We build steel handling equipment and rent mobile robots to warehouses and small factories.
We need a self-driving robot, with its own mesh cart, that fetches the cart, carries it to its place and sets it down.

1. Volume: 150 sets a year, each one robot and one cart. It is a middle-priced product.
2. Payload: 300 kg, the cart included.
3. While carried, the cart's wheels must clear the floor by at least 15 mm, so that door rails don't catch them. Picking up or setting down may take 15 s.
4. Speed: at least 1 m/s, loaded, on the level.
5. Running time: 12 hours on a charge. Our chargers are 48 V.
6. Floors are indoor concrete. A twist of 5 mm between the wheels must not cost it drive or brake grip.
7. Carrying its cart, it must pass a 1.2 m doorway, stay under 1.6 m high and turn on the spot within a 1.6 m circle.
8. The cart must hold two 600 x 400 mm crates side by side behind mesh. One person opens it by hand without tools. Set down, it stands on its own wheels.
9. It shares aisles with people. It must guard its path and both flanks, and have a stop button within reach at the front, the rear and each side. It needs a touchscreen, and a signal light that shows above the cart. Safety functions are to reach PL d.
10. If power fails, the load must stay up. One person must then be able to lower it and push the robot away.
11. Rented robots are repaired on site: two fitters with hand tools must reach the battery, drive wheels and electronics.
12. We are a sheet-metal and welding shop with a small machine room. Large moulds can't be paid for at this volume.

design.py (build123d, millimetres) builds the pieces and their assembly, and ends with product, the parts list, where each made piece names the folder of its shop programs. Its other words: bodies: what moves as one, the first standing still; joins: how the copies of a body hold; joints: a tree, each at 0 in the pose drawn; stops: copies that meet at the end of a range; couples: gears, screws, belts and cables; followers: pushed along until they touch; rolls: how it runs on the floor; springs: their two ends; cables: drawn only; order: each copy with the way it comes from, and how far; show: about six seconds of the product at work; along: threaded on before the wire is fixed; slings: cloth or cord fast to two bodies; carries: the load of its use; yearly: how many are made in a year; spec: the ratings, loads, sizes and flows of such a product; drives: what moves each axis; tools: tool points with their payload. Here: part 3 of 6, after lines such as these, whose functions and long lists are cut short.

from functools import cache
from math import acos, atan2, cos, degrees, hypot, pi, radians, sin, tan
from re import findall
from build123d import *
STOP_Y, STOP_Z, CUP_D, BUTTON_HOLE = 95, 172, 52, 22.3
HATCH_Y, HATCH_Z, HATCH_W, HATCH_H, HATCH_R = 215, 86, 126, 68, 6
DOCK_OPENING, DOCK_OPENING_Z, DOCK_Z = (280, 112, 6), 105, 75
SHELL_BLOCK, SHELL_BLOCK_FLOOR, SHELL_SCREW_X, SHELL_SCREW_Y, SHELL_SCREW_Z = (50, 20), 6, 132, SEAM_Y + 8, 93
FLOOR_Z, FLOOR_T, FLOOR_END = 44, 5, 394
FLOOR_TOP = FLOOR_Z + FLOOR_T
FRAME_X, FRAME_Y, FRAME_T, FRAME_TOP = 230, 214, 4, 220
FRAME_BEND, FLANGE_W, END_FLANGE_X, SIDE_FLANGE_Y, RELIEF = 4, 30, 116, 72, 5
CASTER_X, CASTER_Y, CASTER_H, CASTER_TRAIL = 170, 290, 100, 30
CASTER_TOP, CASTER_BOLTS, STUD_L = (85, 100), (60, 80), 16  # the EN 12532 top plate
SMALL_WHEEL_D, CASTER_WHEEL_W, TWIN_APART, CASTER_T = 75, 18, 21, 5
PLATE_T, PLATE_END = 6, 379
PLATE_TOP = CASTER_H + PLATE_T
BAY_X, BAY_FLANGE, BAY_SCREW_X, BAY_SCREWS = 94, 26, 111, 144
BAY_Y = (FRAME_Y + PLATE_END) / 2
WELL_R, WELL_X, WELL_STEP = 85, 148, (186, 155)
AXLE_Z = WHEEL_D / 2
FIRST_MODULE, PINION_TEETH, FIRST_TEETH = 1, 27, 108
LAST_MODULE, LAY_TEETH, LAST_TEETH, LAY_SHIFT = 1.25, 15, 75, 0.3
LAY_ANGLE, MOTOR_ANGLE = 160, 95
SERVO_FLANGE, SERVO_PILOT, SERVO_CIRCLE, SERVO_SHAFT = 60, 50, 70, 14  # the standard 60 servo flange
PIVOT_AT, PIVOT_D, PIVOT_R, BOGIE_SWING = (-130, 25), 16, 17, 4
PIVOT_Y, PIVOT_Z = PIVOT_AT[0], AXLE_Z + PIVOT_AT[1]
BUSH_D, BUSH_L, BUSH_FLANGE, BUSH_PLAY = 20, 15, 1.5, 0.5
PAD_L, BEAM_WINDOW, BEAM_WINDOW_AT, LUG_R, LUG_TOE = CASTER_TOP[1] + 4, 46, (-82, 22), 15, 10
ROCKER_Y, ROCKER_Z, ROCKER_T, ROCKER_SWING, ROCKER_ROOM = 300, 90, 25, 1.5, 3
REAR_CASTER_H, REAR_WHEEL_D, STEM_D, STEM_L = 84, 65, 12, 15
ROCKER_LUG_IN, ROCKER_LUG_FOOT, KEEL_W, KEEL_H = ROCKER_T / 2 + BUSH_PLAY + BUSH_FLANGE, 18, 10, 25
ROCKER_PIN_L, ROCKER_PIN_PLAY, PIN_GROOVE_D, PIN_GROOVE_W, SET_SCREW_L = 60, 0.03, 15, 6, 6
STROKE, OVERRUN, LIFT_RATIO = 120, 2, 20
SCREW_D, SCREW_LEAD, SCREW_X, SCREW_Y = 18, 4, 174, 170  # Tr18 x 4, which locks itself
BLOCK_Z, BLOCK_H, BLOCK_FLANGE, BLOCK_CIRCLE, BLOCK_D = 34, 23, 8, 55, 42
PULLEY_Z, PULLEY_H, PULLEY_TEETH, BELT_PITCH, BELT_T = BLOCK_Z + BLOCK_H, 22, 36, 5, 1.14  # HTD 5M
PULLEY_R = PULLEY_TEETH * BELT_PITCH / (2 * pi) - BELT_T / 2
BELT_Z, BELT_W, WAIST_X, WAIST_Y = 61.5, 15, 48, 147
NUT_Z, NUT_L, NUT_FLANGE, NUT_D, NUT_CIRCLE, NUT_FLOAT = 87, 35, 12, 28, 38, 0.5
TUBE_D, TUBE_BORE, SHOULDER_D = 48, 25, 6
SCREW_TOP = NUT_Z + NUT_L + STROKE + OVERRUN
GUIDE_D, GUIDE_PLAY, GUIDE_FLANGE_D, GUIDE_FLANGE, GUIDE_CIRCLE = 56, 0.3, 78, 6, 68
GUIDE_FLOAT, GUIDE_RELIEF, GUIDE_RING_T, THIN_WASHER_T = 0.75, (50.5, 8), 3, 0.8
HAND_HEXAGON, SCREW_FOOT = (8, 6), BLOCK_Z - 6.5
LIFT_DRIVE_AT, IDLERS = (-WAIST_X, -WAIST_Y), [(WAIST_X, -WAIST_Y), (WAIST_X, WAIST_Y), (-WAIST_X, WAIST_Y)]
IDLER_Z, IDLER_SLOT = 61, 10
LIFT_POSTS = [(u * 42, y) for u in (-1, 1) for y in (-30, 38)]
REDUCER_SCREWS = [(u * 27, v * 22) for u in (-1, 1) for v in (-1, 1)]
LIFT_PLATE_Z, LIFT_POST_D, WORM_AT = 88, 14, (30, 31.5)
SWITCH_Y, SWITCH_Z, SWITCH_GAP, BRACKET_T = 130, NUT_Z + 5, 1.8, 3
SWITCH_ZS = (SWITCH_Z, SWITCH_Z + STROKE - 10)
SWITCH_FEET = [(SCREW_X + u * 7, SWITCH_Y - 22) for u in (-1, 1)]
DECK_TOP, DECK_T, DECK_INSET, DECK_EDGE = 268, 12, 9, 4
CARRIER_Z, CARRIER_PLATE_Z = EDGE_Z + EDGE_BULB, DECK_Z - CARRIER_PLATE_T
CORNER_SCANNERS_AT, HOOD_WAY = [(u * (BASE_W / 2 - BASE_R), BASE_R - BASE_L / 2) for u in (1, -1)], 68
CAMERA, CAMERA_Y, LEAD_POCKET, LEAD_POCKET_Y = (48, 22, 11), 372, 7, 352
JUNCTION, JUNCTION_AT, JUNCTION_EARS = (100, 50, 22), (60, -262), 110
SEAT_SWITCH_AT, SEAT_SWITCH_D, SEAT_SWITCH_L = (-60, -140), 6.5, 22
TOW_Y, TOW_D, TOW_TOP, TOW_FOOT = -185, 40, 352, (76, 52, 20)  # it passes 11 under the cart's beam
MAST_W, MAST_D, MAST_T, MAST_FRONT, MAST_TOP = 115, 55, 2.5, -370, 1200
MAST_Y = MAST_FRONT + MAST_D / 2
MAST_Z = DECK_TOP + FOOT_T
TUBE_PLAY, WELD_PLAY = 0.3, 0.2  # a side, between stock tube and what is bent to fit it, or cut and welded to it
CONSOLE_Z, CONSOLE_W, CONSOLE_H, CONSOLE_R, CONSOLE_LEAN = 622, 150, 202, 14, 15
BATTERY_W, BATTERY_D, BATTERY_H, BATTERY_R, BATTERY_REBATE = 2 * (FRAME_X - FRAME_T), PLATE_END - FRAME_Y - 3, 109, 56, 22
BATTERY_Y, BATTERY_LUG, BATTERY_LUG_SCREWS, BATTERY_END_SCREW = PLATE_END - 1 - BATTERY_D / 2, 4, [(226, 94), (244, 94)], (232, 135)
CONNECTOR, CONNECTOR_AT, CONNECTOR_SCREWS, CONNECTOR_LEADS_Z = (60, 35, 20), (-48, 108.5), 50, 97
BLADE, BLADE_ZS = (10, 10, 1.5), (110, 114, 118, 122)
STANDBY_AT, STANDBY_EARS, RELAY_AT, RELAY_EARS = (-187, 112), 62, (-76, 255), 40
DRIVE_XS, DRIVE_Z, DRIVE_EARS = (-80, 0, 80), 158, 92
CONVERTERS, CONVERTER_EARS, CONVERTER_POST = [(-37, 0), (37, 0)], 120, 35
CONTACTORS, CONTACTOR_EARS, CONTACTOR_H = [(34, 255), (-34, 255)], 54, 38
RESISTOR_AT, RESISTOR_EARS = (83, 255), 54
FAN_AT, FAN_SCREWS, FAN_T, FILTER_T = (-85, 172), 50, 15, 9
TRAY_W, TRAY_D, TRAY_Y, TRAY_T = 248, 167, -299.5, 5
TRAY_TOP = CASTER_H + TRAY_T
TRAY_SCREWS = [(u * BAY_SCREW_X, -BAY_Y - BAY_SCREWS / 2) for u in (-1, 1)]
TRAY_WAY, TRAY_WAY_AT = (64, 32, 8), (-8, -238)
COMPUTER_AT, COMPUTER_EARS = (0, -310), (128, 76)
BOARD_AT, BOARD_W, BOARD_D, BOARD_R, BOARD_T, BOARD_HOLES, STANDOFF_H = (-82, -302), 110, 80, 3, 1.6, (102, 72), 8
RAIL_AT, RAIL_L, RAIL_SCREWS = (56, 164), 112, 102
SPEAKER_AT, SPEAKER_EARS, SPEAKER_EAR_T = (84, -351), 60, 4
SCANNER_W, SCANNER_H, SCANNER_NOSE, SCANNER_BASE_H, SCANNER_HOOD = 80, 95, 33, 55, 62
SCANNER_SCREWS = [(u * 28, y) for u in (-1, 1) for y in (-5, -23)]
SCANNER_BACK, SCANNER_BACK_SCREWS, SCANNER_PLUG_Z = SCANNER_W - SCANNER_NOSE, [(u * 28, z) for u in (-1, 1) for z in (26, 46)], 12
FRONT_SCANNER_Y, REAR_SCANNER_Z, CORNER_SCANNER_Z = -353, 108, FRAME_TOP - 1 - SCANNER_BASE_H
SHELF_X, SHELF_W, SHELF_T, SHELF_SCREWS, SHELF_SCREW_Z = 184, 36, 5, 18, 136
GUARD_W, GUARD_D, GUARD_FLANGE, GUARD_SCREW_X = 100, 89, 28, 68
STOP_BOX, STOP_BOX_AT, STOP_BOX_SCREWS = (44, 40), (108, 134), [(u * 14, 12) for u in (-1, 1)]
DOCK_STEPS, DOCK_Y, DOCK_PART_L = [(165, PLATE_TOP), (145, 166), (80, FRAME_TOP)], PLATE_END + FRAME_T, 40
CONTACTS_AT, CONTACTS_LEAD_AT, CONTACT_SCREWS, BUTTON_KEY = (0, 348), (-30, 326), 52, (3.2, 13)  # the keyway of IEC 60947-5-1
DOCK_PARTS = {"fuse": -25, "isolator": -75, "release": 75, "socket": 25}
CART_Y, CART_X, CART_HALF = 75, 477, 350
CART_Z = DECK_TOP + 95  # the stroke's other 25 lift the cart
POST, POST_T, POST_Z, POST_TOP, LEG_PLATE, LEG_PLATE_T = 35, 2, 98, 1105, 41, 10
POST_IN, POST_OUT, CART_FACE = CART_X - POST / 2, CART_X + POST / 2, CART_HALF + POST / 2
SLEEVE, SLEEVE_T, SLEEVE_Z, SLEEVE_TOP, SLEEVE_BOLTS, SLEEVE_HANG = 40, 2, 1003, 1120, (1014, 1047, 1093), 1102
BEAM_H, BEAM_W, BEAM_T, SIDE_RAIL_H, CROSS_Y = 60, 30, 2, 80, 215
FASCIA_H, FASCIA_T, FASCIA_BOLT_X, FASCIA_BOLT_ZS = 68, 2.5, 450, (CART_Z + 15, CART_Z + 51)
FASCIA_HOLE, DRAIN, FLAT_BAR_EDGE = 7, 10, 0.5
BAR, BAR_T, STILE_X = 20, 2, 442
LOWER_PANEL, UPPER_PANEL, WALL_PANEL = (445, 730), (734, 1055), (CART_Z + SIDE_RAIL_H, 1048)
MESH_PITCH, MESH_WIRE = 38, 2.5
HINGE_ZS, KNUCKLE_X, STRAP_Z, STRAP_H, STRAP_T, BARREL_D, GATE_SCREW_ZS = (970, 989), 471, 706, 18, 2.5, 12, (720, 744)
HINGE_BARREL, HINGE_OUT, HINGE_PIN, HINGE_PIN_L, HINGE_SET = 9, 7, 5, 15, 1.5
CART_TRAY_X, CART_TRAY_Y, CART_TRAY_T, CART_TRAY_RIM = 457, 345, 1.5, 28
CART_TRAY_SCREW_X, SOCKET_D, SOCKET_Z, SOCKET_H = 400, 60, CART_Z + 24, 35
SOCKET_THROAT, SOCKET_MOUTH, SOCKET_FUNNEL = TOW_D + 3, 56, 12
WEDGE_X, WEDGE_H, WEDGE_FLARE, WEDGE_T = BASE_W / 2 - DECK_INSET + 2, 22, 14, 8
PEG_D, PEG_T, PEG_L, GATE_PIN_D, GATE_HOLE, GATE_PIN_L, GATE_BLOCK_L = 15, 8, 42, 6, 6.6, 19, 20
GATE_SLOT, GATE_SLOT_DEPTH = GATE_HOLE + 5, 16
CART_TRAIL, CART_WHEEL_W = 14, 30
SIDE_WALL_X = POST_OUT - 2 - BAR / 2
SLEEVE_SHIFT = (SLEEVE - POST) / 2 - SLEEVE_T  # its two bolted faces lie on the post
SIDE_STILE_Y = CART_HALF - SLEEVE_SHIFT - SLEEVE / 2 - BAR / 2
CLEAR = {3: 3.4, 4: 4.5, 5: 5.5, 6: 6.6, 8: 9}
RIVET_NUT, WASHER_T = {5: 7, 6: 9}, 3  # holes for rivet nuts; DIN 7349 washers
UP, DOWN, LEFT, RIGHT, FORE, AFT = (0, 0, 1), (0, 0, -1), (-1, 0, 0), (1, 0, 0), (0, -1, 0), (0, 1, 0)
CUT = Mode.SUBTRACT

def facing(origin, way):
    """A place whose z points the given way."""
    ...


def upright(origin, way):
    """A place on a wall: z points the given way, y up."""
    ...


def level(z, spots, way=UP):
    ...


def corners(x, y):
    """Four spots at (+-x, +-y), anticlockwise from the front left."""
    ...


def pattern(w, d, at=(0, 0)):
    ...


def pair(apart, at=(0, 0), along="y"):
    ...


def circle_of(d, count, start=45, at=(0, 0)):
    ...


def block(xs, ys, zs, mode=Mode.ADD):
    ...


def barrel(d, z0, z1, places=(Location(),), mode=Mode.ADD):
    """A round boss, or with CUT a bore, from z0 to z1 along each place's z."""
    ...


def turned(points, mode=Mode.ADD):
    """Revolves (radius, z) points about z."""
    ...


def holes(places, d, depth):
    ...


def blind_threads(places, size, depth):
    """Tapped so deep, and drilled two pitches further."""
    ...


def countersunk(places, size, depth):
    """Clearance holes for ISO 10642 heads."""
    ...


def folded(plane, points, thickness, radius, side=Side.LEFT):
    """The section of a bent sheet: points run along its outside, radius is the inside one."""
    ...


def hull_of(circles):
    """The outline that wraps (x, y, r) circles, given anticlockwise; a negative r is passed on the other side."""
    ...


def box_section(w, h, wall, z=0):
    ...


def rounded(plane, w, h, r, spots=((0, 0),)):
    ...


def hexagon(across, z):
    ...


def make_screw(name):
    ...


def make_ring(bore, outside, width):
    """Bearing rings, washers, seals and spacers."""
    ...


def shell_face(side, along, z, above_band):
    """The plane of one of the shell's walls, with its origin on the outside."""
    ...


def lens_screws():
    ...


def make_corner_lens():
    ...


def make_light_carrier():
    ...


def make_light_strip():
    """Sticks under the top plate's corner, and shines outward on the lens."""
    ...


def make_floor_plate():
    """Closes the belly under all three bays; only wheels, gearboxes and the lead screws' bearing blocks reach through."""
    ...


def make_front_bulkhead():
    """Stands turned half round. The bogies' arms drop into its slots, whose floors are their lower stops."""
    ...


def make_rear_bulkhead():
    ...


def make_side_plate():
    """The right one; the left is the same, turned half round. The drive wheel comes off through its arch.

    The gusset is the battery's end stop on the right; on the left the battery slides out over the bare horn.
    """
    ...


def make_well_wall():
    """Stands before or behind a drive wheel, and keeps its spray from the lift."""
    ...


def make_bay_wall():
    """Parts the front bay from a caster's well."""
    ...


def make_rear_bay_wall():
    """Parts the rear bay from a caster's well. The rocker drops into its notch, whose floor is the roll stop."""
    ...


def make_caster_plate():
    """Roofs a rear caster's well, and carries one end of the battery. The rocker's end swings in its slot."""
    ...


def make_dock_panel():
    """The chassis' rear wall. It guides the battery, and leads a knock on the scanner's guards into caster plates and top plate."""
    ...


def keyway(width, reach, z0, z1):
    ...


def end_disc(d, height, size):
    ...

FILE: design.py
@cache
def make_rocker_lug():
    """Stands on the floor plate astride the keel; origin on the pivot."""
    foot, slot = FLOOR_TOP - ROCKER_Z, KEEL_W / 2 + WELD_PLAY
    with BuildPart() as lug:
        extrude(hull_of([(0, 0, LUG_R), (1 - ROCKER_LUG_FOOT, foot + 1, 1), (ROCKER_LUG_FOOT - 1, foot + 1, 1)]), BUSH_L)
        block((-slot, slot), (foot, foot + KEEL_H + WELD_PLAY), (0, BUSH_L), CUT)
        holes(level(BUSH_L, [(0, 0)]), BUSH_D, BUSH_L)
    return lug.part


@cache
def make_rocker_pin():
    """The set screw's tip stands in its groove; origin in the middle."""
    r, end, groove = (PIVOT_D - ROCKER_PIN_PLAY) / 2, ROCKER_PIN_L / 2, PIN_GROOVE_W / 2
    half = [(PIN_GROOVE_D / 2, groove), (r, groove), (r, end - 1), (r - 1, end), (0, end)]
    with BuildPart() as pin:
        turned([(x, -z) for x, z in reversed(half)] + half)
    return pin.part


# ================================================================ Lift
@cache
def make_screw_block():
    """Holds two 7201 bearings back to back."""
    seat, body, flange = 15.99, BLOCK_D / 2, BLOCK_H - BLOCK_FLANGE
    with BuildPart() as piece:
        turned([(seat + 0.5, 0), (body - 0.5, 0), (body, 0.5), (body, flange), (33, flange), (33, BLOCK_H), (seat + 0.5, BLOCK_H),
                (seat, BLOCK_H - 0.5), (seat, BLOCK_H - 10), (13.5, BLOCK_H - 10), (13.5, 10), (seat, 10), (seat, 0.5)])
        holes(level(BLOCK_H, circle_of(BLOCK_CIRCLE, 4)), 5, BLOCK_FLANGE)
    return piece.part


@cache
def make_lead_screw():
    """Origin on the floor; the thread is drawn plain. A ratchet spanner on the hexagon under the belly lowers the deck by hand."""
    shoulder, r = PULLEY_Z + PULLEY_H, SCREW_D / 2
    with BuildPart() as screw:
        turned([(0, SCREW_FOOT), (6, SCREW_FOOT), (6, shoulder), (r, shoulder), (r, SCREW_TOP), (0, SCREW_TOP)])
        extrude(hexagon(HAND_HEXAGON[0], SCREW_FOOT), -HAND_HEXAGON[1])
        extrude(rounded(Plane.YZ, 3.98, 14, 2, [(0, PULLEY_Z + 12)]), 7.5)
        holes(level(SCREW_TOP, [(0, 0)]), 5, 15)
    return screw.part


@cache
def make_lead_nut():
    """Floats on four shoulder screws under its push tube, and so finds its screw."""
    bore = SCREW_D / 2 + 0.05
    with BuildPart() as nut:
        turned([(bore, 0), (TUBE_D / 2, 0), (TUBE_D / 2, NUT_FLANGE), (NUT_D / 2, NUT_FLANGE), (NUT_D / 2, NUT_L), (bore, NUT_L)])
        holes(level(NUT_FLANGE, circle_of(NUT_CIRCLE, 4)), SHOULDER_D + 2 * NUT_FLOAT, NUT_FLANGE)
    return nut.part


@cache
def make_push_tube():
    length, seat, depth = CARRIER_PLATE_Z - NUT_Z - NUT_FLANGE, NUT_D / 2 + NUT_FLOAT, NUT_L - NUT_FLANGE + 1
    with BuildPart() as tube:
        turned([(seat + 0.5, 0), (TUBE_D / 2, 0), (TUBE_D / 2, length), (TUBE_BORE / 2, length), (TUBE_BORE / 2, depth), (seat, depth), (seat, 0.5)])
        blind_threads(level(0, circle_of(NUT_CIRCLE, 4), DOWN) + level(length, circle_of(NUT_CIRCLE, 4)), 5, 14)
    return tube.part


@cache
def make_stop_disc():
    with BuildPart() as disc:
        end_disc(TUBE_BORE - 2, 4, 5)
    return disc.part


def toothed_rim():
    """Teeth and flanges of a pulley whose hub stands on z = 0."""
    low, high, flange = BELT_Z - PULLEY_Z - 0.5, BELT_Z - PULLEY_Z + BELT_W + 0.5, 2 * PULLEY_R + 5
    with BuildSketch(Plane.XY.offset(low)) as teeth:
        Circle(PULLEY_R)
        with PolarLocations(PULLEY_R - 0.6, PULLEY_TEETH):
            Circle(1.6, mode=CUT)
    with BuildPart() as rim:
        extrude(teeth.sketch, high - low)
        barrel(flange, low - 1.5, low)
        barrel(flange, high, high + 1.5)
    return rim.part

@cache
def make_pulley(bore, key):
    with BuildPart() as pulley:
        add(toothed_rim())
        barrel(bore + 6, 0, PULLEY_H)
        barrel(bore, 0, PULLEY_H, mode=CUT)
        keyway(key, bore / 2 + 0.45 * key, 0, PULLEY_H)
    return pulley.part


@cache
def make_idler_pulley():
    """With its bearings' outer rings and balls."""
    low, high = IDLER_Z - PULLEY_Z + 0.3, IDLER_Z - PULLEY_Z + 15.7
    with BuildPart() as pulley:
        add(toothed_rim())
        turned([(0, 0), (12, 0), (12, low), (7.6, low), (7.6, high), (12, high), (12, PULLEY_H), (0, PULLEY_H)], CUT)
    return pulley.part


def belt_line(out):
    """Round the four screws, and in between the wheel wells to a waist; so far out from the belt's inner face."""
    screws = [(x, y, PULLEY_R + out) for x, y in corners(SCREW_X, SCREW_Y)]
    waist = [(x, y, out - BELT_T - PULLEY_R) for x, y in corners(WAIST_X, WAIST_Y)]
    return hull_of([*screws[:2], *waist[1:3], *screws[2:], waist[3], waist[0]])


@cache
def make_belt():  # only its cord layer is drawn, without the teeth
    with BuildPart() as belt:
        extrude(belt_line(BELT_T - 0.01), BELT_W, dir=UP)
        extrude(belt_line(0.01), BELT_W, dir=UP, mode=CUT)
    return belt.part


@cache
def make_idler_stud():
    base = IDLER_Z - FLOOR_TOP
    with BuildPart() as stud:
        turned([(CLEAR[6] / 2, 0), (7, 0), (7, base), (5, base), (5, base + 15.3), (4.5, base + 15.8), (CLEAR[6] / 2, base + 15.8)])
    return stud.part


@cache
def make_lift_post():
    length = LIFT_PLATE_Z - FLOOR_TOP
    with BuildPart() as post:
        barrel(LIFT_POST_D, 0, length)
        blind_threads(level(0, [(0, 0)], DOWN) + level(length, [(0, 0)]), 6, 14)
    return post.part


@cache
def make_lift_plate():
    with BuildPart() as plate:
        extrude(rounded(Plane.XY, 106, 94, 6, [(0, 6)]), PLATE_T)
        holes(level(PLATE_T, [(0, 0)]), 24, PLATE_T)
        holes(level(PLATE_T, REDUCER_SCREWS), CLEAR[6], PLATE_T)
        countersunk(level(PLATE_T, LIFT_POSTS), 6, PLATE_T)
    return plate.part


def worm_face():
    return Plane((-52, *WORM_AT), UP, RIGHT).location


@cache
def make_lift_reducer():
    """Origin on the output axis, on the mounting face."""
    with BuildPart() as reducer:
        extrude(rounded(Plane.XY, 80, 97, 8, [(0, 8.5)]), 63)
        extrude(rounded(Plane(worm_face()), SERVO_FLANGE, SERVO_FLANGE, 5), 13)
        barrel(SERVO_PILOT, 0, 4.5, [worm_face()], CUT)
        barrel(22.1, 0, 32.1, [worm_face()], CUT)
        barrel(15.1, 0, 86.1, [worm_face()], CUT)
        barrel(45, WORM_AT[1] - 8.1, WORM_AT[1] + 8.1, mode=CUT)
        barrel(5, 0, 11, [worm_face() * Pos(spot) for spot in circle_of(SERVO_CIRCLE, 4)], CUT)
        barrel(20.1, 0, 50, mode=CUT)
        holes(level(0, REDUCER_SCREWS, DOWN), 6, 13)
    return reducer.part


@cache
def make_reducer_shaft():
    low = PULLEY_Z - LIFT_PLATE_Z - PLATE_T
    with BuildPart() as shaft:
        turned([(0, low + 0.3), (7, low + 0.3), (7, low + PULLEY_H), (10, low + PULLEY_H), (10, 49.9), (0, 49.9)])
        barrel(44, WORM_AT[1] - 8, WORM_AT[1] + 8)  # the worm wheel, its teeth left out
        extrude(rounded(Plane.YZ, 4.98, 16, 2.5, [(0, low + 11)]), 9)
        holes(level(low, [(0, 0)], DOWN), 5, 15)
    return shaft.part


@cache
def make_reducer_worm():
    with BuildPart() as worm:
        turned([(SERVO_SHAFT / 2, 4), (11, 4), (11, 32), (7.5, 32), (7.5, 86), (0, 86), (0, 30.5), (SERVO_SHAFT / 2, 30.5)])
        keyway(5, 9.3, 4, 30.5)
    return worm.part


@cache
def make_guide_bush():
    """Guides a push tube, and stops the carrier; z = 0 is the top plate's underside. The floating nut rises into its relief."""
    bore, body, rim, top = (TUBE_D + GUIDE_PLAY) / 2, GUIDE_D / 2, GUIDE_FLANGE_D / 2, CARRIER_PLATE_Z - OVERRUN - FRAME_TOP
    relief, land = GUIDE_RELIEF[0] / 2, GUIDE_RELIEF[1] - GUIDE_FLANGE
    with BuildPart() as bush:
        turned([(relief, -GUIDE_FLANGE), (rim, -GUIDE_FLANGE), (rim, 0), (body, 0), (body, top - 0.5), (body - 0.5, top), (bore + 0.5, top), (bore, top - 0.5),
                (bore, land + relief - bore), (relief, land)])
        holes(level(0, circle_of(GUIDE_CIRCLE, 4)), CLEAR[4], GUIDE_FLANGE)
    return bush.part


@cache
def make_guide_ring():
    """The nut of a guide bush's four screws, which are tightened from above with the tube in the bush."""
    with BuildPart() as ring:
        barrel(GUIDE_FLANGE_D, 0, GUIDE_RING_T)
        holes(level(GUIDE_RING_T, [(0, 0)]), GUIDE_D, GUIDE_RING_T)
        holes(level(GUIDE_RING_T, circle_of(GUIDE_CIRCLE, 4)), 4, GUIDE_RING_T)
    return ring.part


@cache
def make_switch_bracket():
    with BuildPart() as bracket:
        extrude(folded(Plane.XZ.offset(13), [(-32, 0), (0, 0), (0, SWITCH_ZS[1] + 7 - FLOOR_TOP)], BRACKET_T, BRACKET_T), 26, dir=AFT)
        holes([facing((0, 0, z - FLOOR_TOP), RIGHT) for z in SWITCH_ZS], 8.4, BRACKET_T)
        holes(level(BRACKET_T, [(y - SWITCH_Y, SCREW_X - x) for x, y in SWITCH_FEET]), CLEAR[4], BRACKET_T)
    return bracket.part


@cache
def make_inductive_switch():
    with BuildPart() as switch:
        barrel(8, -16, SCREW_Y - TUBE_D / 2 - SWITCH_Y - SWITCH_GAP)
        extrude(hexagon(13, -BRACKET_T), -4)
    return switch.part


# ================================================================ Electrics
def eared_case(w, d, h, ear_w, ear_d, spots, ear_t=3):
    extrude(rounded(Plane.XY, ear_w, ear_d, 3), ear_t)
    extrude(rounded(Plane.XY, w, d, 3), h)
    holes(level(ear_t, spots), CLEAR[4], ear_t)


def cooling_fins(w, d, top, count):
    extrude(rounded(Plane.XY.offset(top), 3, d + 4, 1, [((k - (count - 1) / 2) * w / (count + 1), 0) for k in range(count)]), -6, mode=CUT)


@cache
def make_battery():
    """Fills the rear bay, 7.7 litres, and slides out to the left, past the scanner. The rebate takes its connector and the dock panel's leads."""
    end, back, (y0, z), (y1, _) = BATTERY_W / 2, BATTERY_D / 2, *BATTERY_LUG_SCREWS
    lug, ys = -FRAME_X - BATTERY_LUG, (y0 - BATTERY_Y - 8, y1 - BATTERY_Y + 8)
    with BuildPart() as battery:
        with BuildSketch() as outline:
            Rectangle(BATTERY_W, BATTERY_D)
            fillet(outline.vertices().group_by(Axis.Y)[-1], BATTERY_R)
        extrude(amount=BATTERY_H)
        chamfer(battery.edges().group_by(Axis.Z)[-1], 2)
        block((CONNECTOR_AT[0] - CONNECTOR[0] / 2, end), (back - BATTERY_REBATE, back), (0, BATTERY_REBATE), CUT)
        with Locations(*[(CONNECTOR_AT[0] - CONNECTOR[0] / 2, PLATE_END - CONNECTOR[2] / 2 - BATTERY_Y, at - PLATE_TOP) for at in BLADE_ZS]):
            Box(*BLADE, align=(Align.MIN, Align.CENTER, Align.CENTER))
        block((lug, -end), ys, (1, 14))
        block((lug, -FRAME_X), ys, (z - PLATE_TOP - 8, 14))
        holes([facing((lug, y - BATTERY_Y, z - PLATE_TOP), LEFT) for y in (y0, y1)], CLEAR[5] + 0.5, BATTERY_LUG)
        holes([facing(battery_end_thread(), RIGHT)], 5, 8)
    return battery.part


def battery_end_thread(depth=0):
    return (BATTERY_W / 2 - depth, BATTERY_END_SCREW[0] - BATTERY_Y, BATTERY_END_SCREW[1] - PLATE_TOP)


@cache
def make_battery_connector():
    """The battery's blades slide into it; z = 0 lies on the dock panel."""
    w, h, d = CONNECTOR
    with BuildPart() as connector:
        extrude(rounded(Plane.XY, w, h, 2), d)
        with Locations(*[(-w / 2, at - CONNECTOR_AT[1], d / 2) for at in BLADE_ZS]):
            Box(BLADE[0] + 1, BLADE[2], BLADE[1] + 1, align=(Align.MIN, Align.CENTER, Align.CENTER), mode=CUT)
        holes(level(d, pair(CONNECTOR_SCREWS, (0, CONNECTOR_LEADS_Z - CONNECTOR_AT[1]), "x")), CLEAR[4], d)
    return connector.part


@cache
def make_standby_battery():
    with BuildPart() as pack:
        eared_case(STANDBY_EARS - 10, 32, 90, STANDBY_EARS + 10, 14, pair(STANDBY_EARS, along="x"))
    return pack.part


@cache
def make_charge_relay():
    with BuildPart() as relay:
        eared_case(28, RELAY_EARS - 12, 30, 14, RELAY_EARS + 10, pair(RELAY_EARS))
    return relay.part


@cache
def make_stop_box():
    """A stop button in its own case; z = 0 lies on the dock panel."""
    side, depth = STOP_BOX
    with BuildPart() as case:
        extrude(rounded(Plane.XY, side, side, 4), depth)
        barrel(22, depth, depth + 6)
        barrel(34, depth + 6, depth + 18)
        fillet(case.edges().sort_by(Axis.Z)[-1], 4)
        holes(level(0, STOP_BOX_SCREWS, DOWN), 4, 8)
    return case.part


@cache
def make_servo_drive():
    with BuildPart() as drive:
        eared_case(70, DRIVE_EARS - 14, 28, 70, DRIVE_EARS + 10, pair(DRIVE_EARS))
        for y in (-30, 0, 30):
            block((-24, 24), (y - 5, y + 5), (28, 36))  # plugs for supply, motor and signals
    return drive.part


@cache
def make_converter():
    with BuildPart() as converter:
        eared_case(62, CONVERTER_EARS - 14, 32, 62, CONVERTER_EARS + 10, pair(CONVERTER_EARS))
        cooling_fins(62, CONVERTER_EARS - 14, 32, 7)
    return converter.part


@cache
def make_contactor():
    with BuildPart() as contactor:
        extrude(rounded(Plane.XY, 22, CONTACTOR_EARS + 12, 5), 3)
        barrel(40, 0, CONTACTOR_H)
        barrel(8, CONTACTOR_H, CONTACTOR_H + 8, level(0, pair(20, along="x")))
        holes(level(3, pair(CONTACTOR_EARS)), CLEAR[4], 3)
    return contactor.part


@cache
def make_resistor():
    with BuildPart() as resistor:
        eared_case(16, RESISTOR_EARS - 12, 16, 16, RESISTOR_EARS + 10, pair(RESISTOR_EARS))
    return resistor.part


@cache
def make_fan():
    with BuildPart() as fan:
        extrude(rounded(Plane.XY, 60, 60, 4), FAN_T)
        barrel(57, 0, FAN_T, mode=CUT)
        barrel(24, 0, 14)
        with Locations((0, 0, 7)):
            with PolarLocations(20, 7):
                Box(18, 13, 1.2, rotation=(35, 0, 0))
        holes(level(FAN_T, pattern(FAN_SCREWS, FAN_SCREWS)), CLEAR[4], FAN_T)
    return fan.part


@cache
def make_fan_filter():  # its grille is drawn without the mat
    with BuildPart() as grille:
        extrude(rounded(Plane.XY, 60, 60, 4), FILTER_T)
        barrel(56, 0, FILTER_T - 2, mode=CUT)
        extrude(rounded(Plane.XY, 4, 40, 2, [(k * 5.5, 0) for k in range(-3, 4)]), FILTER_T, mode=CUT)
        holes(level(FILTER_T, pattern(FAN_SCREWS, FAN_SCREWS)), CLEAR[4], FILTER_T)
    return grille.part


def board_screws():
    """The board lies a quarter turn round."""
    return pattern(*reversed(BOARD_HOLES), BOARD_AT)


def front_scanner_screws():
    return [(x, FRONT_SCANNER_Y + y) for x, y in SCANNER_SCREWS]


@cache
def make_electronics_tray():
    """Also the lid of the computer's bay."""
    with BuildPart() as tray:
        extrude(rounded(Plane.XY, TRAY_W, TRAY_D, 6, [(0, TRAY_Y)]), TRAY_T)
        extrude(rounded(Plane.XY, *TRAY_WAY, [TRAY_WAY_AT]), TRAY_T, mode=CUT)
        holes(level(TRAY_T, TRAY_SCREWS + front_scanner_screws()), CLEAR[4], TRAY_T)
        holes(level(TRAY_T, pair(SPEAKER_EARS, SPEAKER_AT, "x")), 4, TRAY_T)
        holes(level(TRAY_T, board_screws()), 3, TRAY_T)
    return tray.part


@cache
def make_computer():
    with BuildPart() as computer:
        eared_case(114, 96, 48, COMPUTER_EARS[0] + 10, 96, pattern(*COMPUTER_EARS))
        cooling_fins(114, 96, 48, 13)
    return computer.part


@cache
def make_controller_board():
    with BuildPart() as board:
        extrude(rounded(Plane.XY, BOARD_W, BOARD_D, BOARD_R), BOARD_T)
        holes(level(BOARD_T, pattern(*BOARD_HOLES)), 3.2, BOARD_T)
    return board.part


@cache
def make_standoff(size, across, height):
    with BuildPart() as standoff:
        extrude(hexagon(across, 0), height)
        barrel(size, -5, 0)
        holes(level(height, [(0, 0)]), size, 2 * size)
    return standoff.part


@cache
def make_din_rail():
    """EN 60715 top-hat rail, 35 x 7.5."""
    half = [(13.5, 0), (13.5, 6.5), (17.5, 6.5), (17.5, 7.5), (12.5, 7.5), (12.5, 1)]
    with BuildPart() as rail:
        with BuildSketch(Plane.YZ):
            Polygon(*half, *[(-y, z) for y, z in reversed(half)], align=None)
        extrude(amount=RAIL_L / 2, both=True)
        holes(level(1, pair(RAIL_SCREWS, along="x")), CLEAR[4], 1)
    return rail.part


@cache
def make_rail_module(width, length, height):
    with BuildPart() as module:
        block((-width / 2, width / 2), (-length / 2, length / 2), (4, height - 16))
        block((-width / 2, width / 2), (18 - length / 2, length / 2 - 18), (4, height))
        block((-width / 2, width / 2), (-14, 14), (4, 7.5), CUT)
        block((-width / 2, width / 2), (-17.5, 17.5), (6.5, 7.5), CUT)
    return module.part


@cache
def make_speaker():
    with BuildPart() as speaker:
        extrude(rounded(Plane.XY, SPEAKER_EARS + 10, 14, 7), SPEAKER_EAR_T)
        turned([(0, 0), (24, 0), (24, 22), (21, 22), (7, 15), (0, 17)])
        holes(level(SPEAKER_EAR_T, pair(SPEAKER_EARS, along="x")), CLEAR[4], SPEAKER_EAR_T)
    return speaker.part


@cache
def make_depth_camera(w, h, d):
    """Its glass is z = 0."""
    with BuildPart() as camera:
        extrude(rounded(Plane.XY, w, h, h / 2), -d)
        holes(level(0, [(k * 22, 0) for k in (-1, 0, 1)]), 9, 1.5)
    return camera.part


@cache
def make_deck_camera():
    """Hangs from its pocket in the deck, and looks out through the band's slot; its glass is z = 0."""
    w, h, d = CAMERA
    with BuildPart() as camera:
        extrude(rounded(Plane.XY, w, h, 2, [(0, -h / 2)]), -d)
        holes(level(0, [(k * 16, 7 - h) for k in (-1, 0, 1)]), 8, 1.5)
    return camera.part


@cache
def make_junction_box():
    with BuildPart() as box:
        eared_case(*JUNCTION, JUNCTION_EARS + 10, 14, pair(JUNCTION_EARS, along="x"))
    return box.part


@cache
def make_seat_switch():
    with BuildPart() as switch:
        barrel(SEAT_SWITCH_D, -SEAT_SWITCH_L, 0)
    return switch.part


@cache
def make_scanner():
    """Origin under its axis; it looks toward -y over 270 degrees, and scans 70 above its base. It is screwed on by its base or its back."""
    r = SCANNER_HOOD / 2
    with BuildPart() as scanner:
        extrude(rounded(Plane.XY, SCANNER_W, SCANNER_W, 6, [(0, SCANNER_W / 2 - SCANNER_NOSE)]), SCANNER_BASE_H)
        turned([(0, SCANNER_BASE_H), (r - 5, SCANNER_BASE_H), (r, SCANNER_H - 10), (r, SCANNER_H - 2), (r - 2, SCANNER_H), (0, SCANNER_H)])
        holes(level(0, SCANNER_SCREWS, DOWN) + [facing((x, SCANNER_BACK, z), AFT) for x, z in SCANNER_BACK_SCREWS], 4, 8)
    return scanner.part


def corner_scanner_screws():
    return [(x - u * dy, y + dx) for (x, y), u in zip(CORNER_SCANNERS_AT, (1, -1)) for dx, dy in SCANNER_SCREWS]


@cache
def make_scanner_bracket():
    """A shelf on the front bulkhead for a corner scanner; x = 0 is its middle."""
    spots = [(x - SHELF_X, y) for x, y in corner_scanner_screws()[:4]]
    tip = min(y for _, y in spots) - 8
    with BuildPart() as bracket:
        extrude(folded(Plane.YZ.offset(-SHELF_W / 2), [(-FRAME_Y, SHELF_SCREW_Z - 9), (-FRAME_Y, CORNER_SCANNER_Z), (tip, CORNER_SCANNER_Z)], SHELF_T, SHELF_T), SHELF_W, dir=RIGHT)
        holes(level(CORNER_SCANNER_Z, spots), CLEAR[4], SHELF_T)
        holes([facing((x, -FRAME_Y, z), AFT) for x, z in pair(SHELF_SCREWS, (0, SHELF_SCREW_Z), "x")], CLEAR[5], SHELF_T)
    return bracket.part


@cache
def make_scanner_guard(edges, screws):
    """Two such hoops are the robot's rear bumper. They stand clear of the scanner, which looks out between them; y = 0 lies on the dock panel."""
    x, ear, t = GUARD_W / 2, GUARD_W / 2 + GUARD_FLANGE, FRAME_T
    with BuildPart() as guard:
        with BuildSketch(Plane.XY.offset(edges[0])) as section:
            Polygon((ear, 0), (ear, t), (x, t), (x, GUARD_D), (0, GUARD_D), (0, GUARD_D - t), (x - t, GUARD_D - t), (x - t, 0), align=None)
            for corner, radius in (((x, t), FRAME_BEND), ((x - t, 0), FRAME_BEND + t), ((x, GUARD_D), FRAME_BEND + t), ((x - t, GUARD_D - t), FRAME_BEND)):
                fillet(section.vertices().sort_by_distance((*corner, 0))[0], radius)
            mirror(about=Plane.YZ)
        extrude(amount=edges[1] - edges[0], dir=UP)
        holes([facing((u * GUARD_SCREW_X, t, z), AFT) for u in (-1, 1) for z in screws], CLEAR[5], t)
    return guard.part


@cache
def make_charge_contacts():
    """Under the belly, out of a hand's reach: the robot runs over the sprung shoes of a floor station."""
    with BuildPart() as contacts:
        extrude(rounded(Plane.XY, CONTACT_SCREWS + 32, 60, 3), 11)
        extrude(rounded(Plane.XY.offset(11), 22, 52, 2, pair(CONTACT_SCREWS, along="x")), 2)
        holes(level(0, pair(CONTACT_SCREWS, along="x"), DOWN), 4, 8)
    return contacts.part


# ================================================================ Cart
@cache
def make_cart_post(hand):
    """hand 1 stands at the front right and rear left, -1 at the other corners."""
    def front(x, zs):
        return [facing((hand * x, -POST / 2, z - POST_Z), FORE) for z in zs]

    with BuildPart() as post:
        extrude(box_section(POST, POST, POST_T), POST_TOP - POST_Z)
        holes(front(0, SLEEVE_BOLTS + FASCIA_BOLT_ZS), RIVET_NUT[6], POST_T)
        holes([facing((hand * POST / 2, 0, z - POST_Z), (hand, 0, 0)) for z in SLEEVE_BOLTS + FASCIA_BOLT_ZS], RIVET_NUT[6], POST_T)
        holes(front(KNUCKLE_X - CART_X, HINGE_ZS), RIVET_NUT[5], POST_T)
    return post.part


@cache
def make_post_sleeve():
    with BuildPart() as sleeve:
        extrude(box_section(SLEEVE, SLEEVE, SLEEVE_T), SLEEVE_TOP - SLEEVE_Z)
        holes([facing((x, y, z - SLEEVE_Z), way) for way, x, y in ((FORE, SLEEVE_SHIFT, -SLEEVE / 2), (RIGHT, SLEEVE / 2, -SLEEVE_SHIFT)) for z in SLEEVE_BOLTS], CLEAR[6], SLEEVE_T)
        holes([facing((-SLEEVE / 2, 0, SLEEVE_HANG - SLEEVE_Z), LEFT)], CLEAR[6], SLEEVE_T)  # the side wall hangs by it in the zinc bath
    return sleeve.part


@cache
def make_leg_plate():
    with BuildPart() as plate:
        extrude(rounded(Plane.XY, LEG_PLATE, LEG_PLATE, 4), LEG_PLATE_T)
        holes(level(LEG_PLATE_T, [(0, 0)]), 10, LEG_PLATE_T)
    return plate.part


@cache
def make_leg_collar():
    with BuildPart() as collar:
        extrude(rounded(Plane.XY, POST + 9, POST + 9, 4), BRACKET_T)
        extrude(rounded(Plane.XY, POST + 2 * WELD_PLAY, POST + 2 * WELD_PLAY, POST_T, [(0, WELD_PLAY)]), BRACKET_T, mode=CUT)  # one side lies on the post
    return collar.part


def cart_tube(length, w, h, wall):
    """A level tube along z about its middle, y up, with a drain hole for the zinc near each end."""
    extrude(box_section(w, h, wall, -length / 2), length)
    holes([facing((0, -h / 2, u * (length / 2 - 18)), FORE) for u in (-1, 1)], DRAIN, wall)


@cache
def make_cart_beam():
    with BuildPart() as beam:
        cart_tube(2 * POST_IN, BEAM_W, BEAM_H, BEAM_T)
        holes([facing((-BEAM_W / 2, z - CART_Z - BEAM_H / 2, u * FASCIA_BOLT_X), LEFT) for u in (-1, 1) for z in FASCIA_BOLT_ZS], RIVET_NUT[6], BEAM_T)
    return beam.part


@cache
def make_cross_member():
    with BuildPart() as member:
        cart_tube(2 * (POST_OUT - BEAM_W), BEAM_W, BEAM_H, BEAM_T)
        holes([facing((0, BEAM_H / 2, u * CART_TRAY_SCREW_X), AFT) for u in (-1, 1)], RIVET_NUT[6], BEAM_T)
    return member.part


@cache
def make_side_rail():
    with BuildPart() as rail:
        cart_tube(2 * CART_HALF - POST, BEAM_W, SIDE_RAIL_H, BAR_T)
    return rail.part


@cache
def make_panel_rail(length):
    with BuildPart() as rail:
        cart_tube(length, BAR, BAR, BAR_T)
    return rail.part


@cache
def make_stile(span, riveted=(), screwed=()):
    with BuildPart() as stile:
        extrude(box_section(BAR, BAR, BAR_T), span[1] - span[0])
        for zs, d in ((riveted, RIVET_NUT[5]), (screwed, CLEAR[5])):
            if zs:
                holes([facing((0, -BAR / 2, z - span[0]), FORE) for z in zs], d, BAR_T)
    return stile.part


def make_lower_stile():
    return make_stile(LOWER_PANEL, (STRAP_Z,), GATE_SCREW_ZS[:1])


def make_upper_stile():
    return make_stile(UPPER_PANEL, HINGE_ZS, GATE_SCREW_ZS[1:])


def make_rear_stile():
    return make_stile(WALL_PANEL, HINGE_ZS + (STRAP_Z,))


def make_side_stile():
    return make_stile(WALL_PANEL)


@cache
def make_side_strip():
    """Flat bar, with its rolled edges; along z about its middle, y up."""
    with BuildPart() as strip:
        extrude(rounded(Plane.XY, BAR, BRACKET_T, FLAT_BAR_EDGE), SIDE_STILE_Y - BAR / 2, both=True)
    return strip.part


@cache
def make_stile_peg():
    """Flat, so that it holds a panel across its plane and leaves 4 each way along it."""
    with BuildPart() as peg:
        Box(PEG_T, PEG_D, PEG_L, align=(Align.CENTER, Align.CENTER, Align.MIN))
    return peg.part


def make_long_rail():
    return make_panel_rail(2 * STILE_X - BAR)


def make_short_rail():
    return make_panel_rail(2 * SIDE_STILE_Y - BAR)


@cache
def make_mesh(width, height):
    """Welded mesh cut to a panel's opening, standing on z = 0."""
    def spread(span):
        count = round(span / MESH_PITCH) - 1
        return [(k - (count - 1) / 2) * MESH_PITCH for k in range(count)]

    apart = 0.4 * MESH_WIRE
    with BuildPart() as mesh:
        barrel(MESH_WIRE, 0, height, [Pos(x, -apart) * Rot(0, 0, -90) for x in spread(width)])
        barrel(MESH_WIRE, -width / 2, width / 2, [Plane((0, apart, height / 2 + z), AFT, RIGHT).location for z in spread(height)])
    return mesh.part


def fascia_bolts(seated=True):
    """Bolts of the front fascia, about the cart's middle: seated on it, or on the tubes' faces."""
    front = [facing((u * x, -CART_FACE - FASCIA_T * seated, z), FORE) for u in (-1, 1) for x in (FASCIA_BOLT_X, CART_X) for z in FASCIA_BOLT_ZS]
    return front + [facing((u * (POST_OUT + (TUBE_PLAY + FASCIA_T) * seated), -CART_HALF, z), (u, 0, 0)) for u in (-1, 1) for z in FASCIA_BOLT_ZS]


@cache
def make_fascia():
    x, y, end = POST_OUT + TUBE_PLAY + FASCIA_T, -CART_FACE - FASCIA_T, POST / 2 - CART_HALF
    with BuildPart() as fascia:
        extrude(folded(Plane.XY.offset(CART_Z), [(-x, end), (-x, y), (x, y), (x, end)], FASCIA_T, FASCIA_T), FASCIA_H, dir=UP)
        holes(fascia_bolts(), FASCIA_HOLE, FASCIA_T)
    return fascia.part


def cart_tray_screws():
    return [(u * CART_TRAY_SCREW_X, k * CROSS_Y) for k in (-1, 0, 1) for u in (-1, 1)]


@cache
def make_cart_tray():
    x, y, t, bend = CART_TRAY_X, CART_TRAY_Y, CART_TRAY_T, 2 * CART_TRAY_T
    with BuildPart() as tray:
        extrude(folded(Plane.XZ.offset(y), [(-x, CART_TRAY_RIM), (-x, 0), (x, 0), (x, CART_TRAY_RIM)], t, t), 2 * y - bend - 2, dir=AFT)
        extrude(folded(Plane.YZ.offset(bend + 2 - x), [(-y, 0), (y, 0), (y, CART_TRAY_RIM)], t, t), 2 * (x - bend - 2), dir=RIGHT)
        holes(level(t, cart_tray_screws()), CLEAR[6] + 1.4, t)
    return tray.part


@cache
def make_tow_socket():
    """Its funnel draws the cart on to the pin. It ends under the tray."""
    r, throat = SOCKET_D / 2, SOCKET_THROAT / 2
    with BuildPart() as socket:
        turned([(SOCKET_MOUTH / 2, 0), (r, 0), (r, SOCKET_H), (throat, SOCKET_H), (throat, SOCKET_FUNNEL)])
    return socket.part


@cache
def make_deck_guide():
    """Hangs under a cross member beside the deck's edge, squares the cart as it is lifted, and keeps it so."""
    with BuildPart() as guide:
        with BuildSketch():
            Polygon((0, 0), (0, -6), (WEDGE_FLARE, -WEDGE_H), (WEDGE_FLARE + 8, -WEDGE_H), (WEDGE_FLARE + 24, 0), align=None)
        extrude(amount=WEDGE_T / 2, both=True)
    return guide.part


def make_strap_barrel():
    return make_ring(BARREL_D - 2 * STRAP_T, BARREL_D, STRAP_H)


@cache
def make_panel_strap():
    """Its slot is open at the top. In front the screw is left 0.5 slack, so that the lower panel lifts out by hand."""
    eye, tail = BARREL_D / 2, STILE_X - BAR / 2 - KNUCKLE_X
    with BuildPart() as strap:
        with BuildSketch(Plane.XY.offset(-STRAP_H / 2)):
            Circle(eye)
            Circle(eye - STRAP_T, mode=CUT)
            Rectangle(eye, eye, align=(Align.MAX, Align.MIN), mode=CUT)
            with Locations((0, eye)):
                Rectangle(-tail, STRAP_T, align=Align.MAX)
        extrude(amount=STRAP_H)
        extrude(rounded(Plane.XZ, CLEAR[5], STRAP_H, CLEAR[5] / 2, [(STILE_X - KNUCKLE_X, (STRAP_H - CLEAR[5]) / 2)]), BARREL_D, both=True, mode=CUT)
    return strap.part


def gate_screw_hole(z):
    holes([facing((0, -PEG_D / 2, z), FORE)], 5, PEG_D)


@cache
def make_gate_pin():
    """In the foot of an upper stile, which is z = 0."""
    r, tip = GATE_PIN_D / 2, -GATE_PIN_L
    with BuildPart() as pin:
        turned([(0, tip), (r - 1.5, tip), (r, tip + 3), (r, 0), (PEG_D / 2, 0), (PEG_D / 2, GATE_BLOCK_L), (0, GATE_BLOCK_L)])
        gate_screw_hole(GATE_SCREW_ZS[1] - UPPER_PANEL[0])
    return pin.part


@cache
def make_gate_socket():
    """In the head of a lower stile, which is z = 0. Its slot runs along the gate, and takes up what the welded frames differ in width."""
    r = GATE_HOLE / 2
    with BuildPart() as socket:
        turned([(r, -GATE_BLOCK_L), (PEG_D / 2, -GATE_BLOCK_L), (PEG_D / 2, 0), (r + 1, 0), (r, -1)])
        extrude(rounded(Plane.XY, GATE_SLOT, GATE_HOLE, r), -GATE_SLOT_DEPTH, mode=CUT)
        gate_screw_hole(GATE_SCREW_ZS[0] - LOWER_PANEL[1])
    return socket.part


@cache
def make_hinge_leaf(hand, on_post):
    """Half of a lift-off hinge: the post's leaf has the pin, the panel's the eye. hand is 1 on the right. It is set in its slots with the gate hung."""
    across, apart, side = KNUCKLE_X - STILE_X, HINGE_ZS[1] - HINGE_ZS[0], hand if on_post else -hand
    end, axis = (apart / 2 + 8) * (-1 if on_post else 1), [facing((0, 0, HINGE_OUT), AFT)]
    with BuildPart() as leaf:
        extrude(rounded(Plane.XY, across / 2 + 3, apart + 16, 2, [(side * (across / 4 + 6.5), 0)]), STRAP_T)
        block((side * 2, side * 7), (0, end), (0, HINGE_OUT))
        barrel(HINGE_BARREL, 0, end, axis)
        if on_post:
            barrel(HINGE_PIN, 0, HINGE_PIN_L, axis)
        else:
            barrel(HINGE_PIN + 0.4, 0, end, axis, CUT)
        extrude(rounded(Plane.XY, CLEAR[5] + 2 * HINGE_SET, CLEAR[5], CLEAR[5] / 2, pair(apart, (side * across / 2, 0))), STRAP_T, mode=CUT)
    return leaf.part


# ================================================================ Casters
@cache
def make_caster_plate_top():
    with BuildPart() as top:
        extrude(rounded(Plane.XY, *CASTER_TOP, 8), -CASTER_T)
        turned([(0, -CASTER_T), (28, -CASTER_T), (28, -10), (8, -10), (8, -17), (12, -17), (12, -20), (0, -20)])
        holes(level(0, pattern(*CASTER_BOLTS)), CLEAR[8], CASTER_T)
    return top.part


@cache
def make_caster_stem():
    with BuildPart() as stem:
        turned([(0, 10), (5, 10), (5, 0), (18, 0), (18, -3), (5, -3), (5, -8), (8, -8), (8, -10), (0, -10)])
    return stem.part


@cache
def make_rear_caster_stem():
    """z = 0 is the shoulder over its spanner flats."""
    with BuildPart() as stem:
        turned([(0, STEM_L), (STEM_D / 2 - 0.6, STEM_L), (STEM_D / 2, STEM_L - 0.6), (STEM_D / 2, -5), (24, -5), (24, -10), (8, -10), (8, -17), (11, -17), (11, -20), (0, -20)])
        extrude(hexagon(22, 0), -5)
    return stem.part


@cache
def make_caster_fork(top, crown, kingpin, trail, wheel_w, leg_t, reach, wheel_d=SMALL_WHEEL_D):
    """Origin on the floor under the swivel; the wheel trails toward +y."""
    axle, inside = wheel_d / 2, wheel_w / 2 + 1.5
    with BuildPart() as fork:
        extrude(Plane.YZ.offset(-inside - leg_t) * hull_of([(trail, axle, 9), (reach - 2, top - 2, 2), (2 - reach, top - 2, 2)]), 2 * (inside + leg_t))
        block((-inside, inside), (-60, 60), (0, top - crown), CUT)
        barrel(10, -inside, inside, [facing((0, trail, axle), RIGHT)])
        barrel(13, inside + leg_t, inside + leg_t + 4, [facing((0, trail, axle), way) for way in (LEFT, RIGHT)])
        barrel(kingpin + 0.1, top - crown, top, mode=CUT)
    return fork.part

@cache
def make_caster_wheel(width, edge, d=SMALL_WHEEL_D):
    with BuildPart() as wheel:
        barrel(d, -width / 2, width / 2)
        fillet(wheel.edges().filter_by(GeomType.CIRCLE), edge)
        barrel(44, width / 2 - 3, width / 2, [facing((0, 0, 0), way) for way in (UP, DOWN)], CUT)
        barrel(20, -width / 2 - 1.2, width / 2 + 1.2)
        barrel(10.1, -width, width, mode=CUT)
    return wheel.part


# ================================================================ Where things stand
HALF_TURNS = [Rot(0, 0, 0), Rot(0, 0, 180)]
MODULES = [turn * Pos(0, 0, AXLE_Z) * Plane.YZ.location for turn in HALF_TURNS]  # right, left
FLIP = Rot(180, 0, 0)
AXLE_TURN = Rot(0, 0, LAY_ANGLE + 180 / LAST_TEETH)
ROTOR_TURN = Rot(0, 0, MOTOR_ANGLE + 180 + 180 / PINION_TEETH)
SCREWS_AT, CASTERS_AT, REAR_CASTERS_AT = corners(SCREW_X, SCREW_Y), corners(CASTER_X, CASTER_Y)[:2], corners(CASTER_X, ROCKER_Y)[2:]
CASTER_STUDS = [stud for spot in CASTERS_AT for stud in pattern(*CASTER_BOLTS, spot)]
ROCKER_SIDES = [upright((0, ROCKER_Y, ROCKER_Z), way) for way in (FORE, AFT)]  # z runs outward from the beam's middle plane
PIVOTS = [upright((0, PIVOT_Y, PIVOT_Z), way) for way in (RIGHT, LEFT)]  # z runs outward from the robot's middle plane
LIFT_UNIT = Pos(*LIFT_DRIVE_AT, LIFT_PLATE_Z + PLATE_T) * Rot(0, 0, 180)
BOARD = Pos(*BOARD_AT, TRAY_TOP + STANDOFF_H) * Rot(0, 0, -90)
SCANNERS = [Pos(0, FRONT_SCANNER_Y, TRAY_TOP), Pos(0, DOCK_Y + SCANNER_BACK, REAR_SCANNER_Z) * Rot(0, 0, 180),
            *[Pos(*at, CORNER_SCANNER_Z) * Rot(0, 0, turn) for at, turn in zip(CORNER_SCANNERS_AT, (90, -90))]]  # front, rear, right and left corner
SIDE_STOPS = [facing((u * FRAME_X, STOP_Y, STOP_Z), (u, 0, 0)) for u in (1, -1)]
TOW = Pos(0, TOW_Y, DECK_TOP)
SHELL_BLOCKS = [upright((u * FRAME_X, SHELL_SCREW_Y, SHELL_SCREW_Z), (u, 0, 0)) for u in (-1, 1)] + [upright((u * SHELL_SCREW_X, DOCK_Y, DOCK_Z), AFT) for u in (-1, 1)]
DOCK_PLACES = {name: upright((x, DOCK_Y, DOCK_Z), AFT) for name, x in DOCK_PARTS.items()}
MAST = Pos(0, MAST_Y, MAST_Z)
CONSOLE = Pos(0, MAST_FRONT, CONSOLE_Z)
HATCH = shell_face(RIGHT, HATCH_Y, HATCH_Z, False).location
CART = Pos(0, CART_Y, 0)
CART_ENDS = [CART * turn for turn in HALF_TURNS]  # front, rear
LEGS_AT = [(x, CART_Y + y) for x, y in corners(CART_X, CART_HALF)]
SLEEVES_AT = [(x, CART_Y + y) for x, y in corners(CART_X - SLEEVE_SHIFT, CART_HALF - SLEEVE_SHIFT)]
ACROSS, ALONG = Plane.YZ.location, Plane.XZ.location
PANEL_Y = BAR / 2 - CART_FACE
GATE_PIN_Y = BAR_T + PEG_D / 2 - CART_FACE  # its screw draws it against the stile's front wall


def in_modules(z, spots=((0, 0),), turn=Location()):
    return [module * Pos(x, y, z) * turn for module in MODULES for x, y in spots]


def rings_about(spots, d, z, way=UP):
    return level(z, [hole for spot in spots for hole in circle_of(d, 4, at=spot)], way)


def on_front_bulkhead(spots, out=0):
    return [upright((x, -FRAME_Y - out, z), FORE) for x, z in spots]


def hinge_places(hand):
    return [end * upright((hand * (STILE_X + KNUCKLE_X) / 2, -CART_FACE, sum(HINGE_ZS) / 2), FORE) for end in CART_ENDS]


def on_cart_front(x, z, out):
    """Left and right, on the cart's front face, then on its rear face."""
    return [end * facing((u * x, -CART_FACE - out, z), FORE) for end in CART_ENDS for u in (-1, 1)]


def left_hand(piece):
    with BuildPart() as mirrored:
        add(mirror(piece, Plane.YZ, mode=Mode.PRIVATE))
    return mirrored.part


@cache
def make_left_corner_lens():
    return left_hand(make_corner_lens())


@cache
def make_left_light_carrier():
    return left_hand(make_light_carrier())


@cache
def make_left_light_strip():
    return left_hand(make_light_strip())


@cache
def make_left_panel_strap():
    return left_hand(make_panel_strap())


def lens_screw_places():
    spots = [(place.position, Plane(place).z_dir) for place in lens_screws()]
    return [facing((u * at.X, v * at.Y, at.Z), (u * way.X, v * way.Y, 0)) for u, v in ((1, 1), (-1, -1), (-1, 1), (1, -1)) for at, way in spots]


def stile_tops():
    """Upper, rear and side stiles."""
    panels = [CART_ENDS[k] * Pos(u * STILE_X, PANEL_Y, span[1]) for k, span in ((0, UPPER_PANEL), (1, WALL_PANEL)) for u in (-1, 1)]
    return panels + [end * Pos(SIDE_WALL_X, v * SIDE_STILE_Y, WALL_PANEL[1]) for end in CART_ENDS for v in (-1, 1)]


def stile_feet():
    """Where pegs reach up into the side stiles, then into the lower and the rear ones."""
    sides = [end * Pos(SIDE_WALL_X, v * SIDE_STILE_Y, WALL_PANEL[0]) * Rot(0, 0, 90) for end in CART_ENDS for v in (-1, 1)]
    return sides + [end * Pos(u * STILE_X, PANEL_Y, CART_Z + BEAM_H) for end in CART_ENDS for u in (-1, 1)]


def cart_bolts(seated):
    """For fascias, sleeves and tray: on the tubes' faces, or seated on what they hold."""
    ways = [(x, y, way) for (x, y), (u, v) in zip(LEGS_AT, corners(1, 1)) for way in ((0, v, 0), (u, 0, 0))]
    out = POST / 2 + SLEEVE_T * seated
    return ([end * bolt for end in CART_ENDS for bolt in fascia_bolts(seated)]
            + [facing((x + way[0] * out, y + way[1] * out, z), way) for x, y, way in ways for z in SLEEVE_BOLTS]
            + [CART * at for at in level(CART_Z + BEAM_H + CART_TRAY_T * seated, cart_tray_screws())])


if __name__ == "__main__":
    screw = make_screw
    robot_fork = make_caster_fork(CASTER_H - 10.1, 6.8, 16, CASTER_TRAIL, TWIN_APART + CASTER_WHEEL_W, 4, 26)
    rear_fork = make_caster_fork(REAR_CASTER_H - 10.1, 6.8, 16, CASTER_TRAIL, TWIN_APART + CASTER_WHEEL_W, 4, 26, REAR_WHEEL_D)
    cart_fork = make_caster_fork(POST_Z - LEG_PLATE_T - 3.1, 4.8, 10, CART_TRAIL, CART_WHEEL_W, 2.5, 17)
    opening = 2 * STILE_X - BAR
    assembly = Compound(children=[
        Pos(0, 0, FLOOR_Z) * make_floor_plate(),  # Floor plate-1
        Rot(0, 0, 180) * make_front_bulkhead(),  # Front bulkhead-1
        Pos(0, 0, 0) * make_rear_bulkhead(),  # Rear bulkhead-1
        *[turn * make_side_plate() for turn in HALF_TURNS],  # Side plate
        *[Pos(0, v * (WELL_R + FRAME_T / 2), 0) * upright((0, 0, 0), (0, -u, 0)) * make_well_wall() for u in (1, -1) for v in (-1, 1)],  # Well wall
        *[Pos(0, -BAY_Y, 0) * turn * make_bay_wall() for turn in HALF_TURNS],  # Bay wall
        *[Pos(u * (BAY_X + FRAME_T / 2), 0, 0) * ACROSS * make_rear_bay_wall() for u in (1, -1)],  # Rear bay wall
        *[Pos(0, 0, CASTER_H + PLATE_T / 2) * Rot(0, turn, 0) * make_caster_plate() for turn in (0, 180)],  # Caster plate
        Pos(0, 0, 0) * make_dock_panel(),  # Dock panel-1
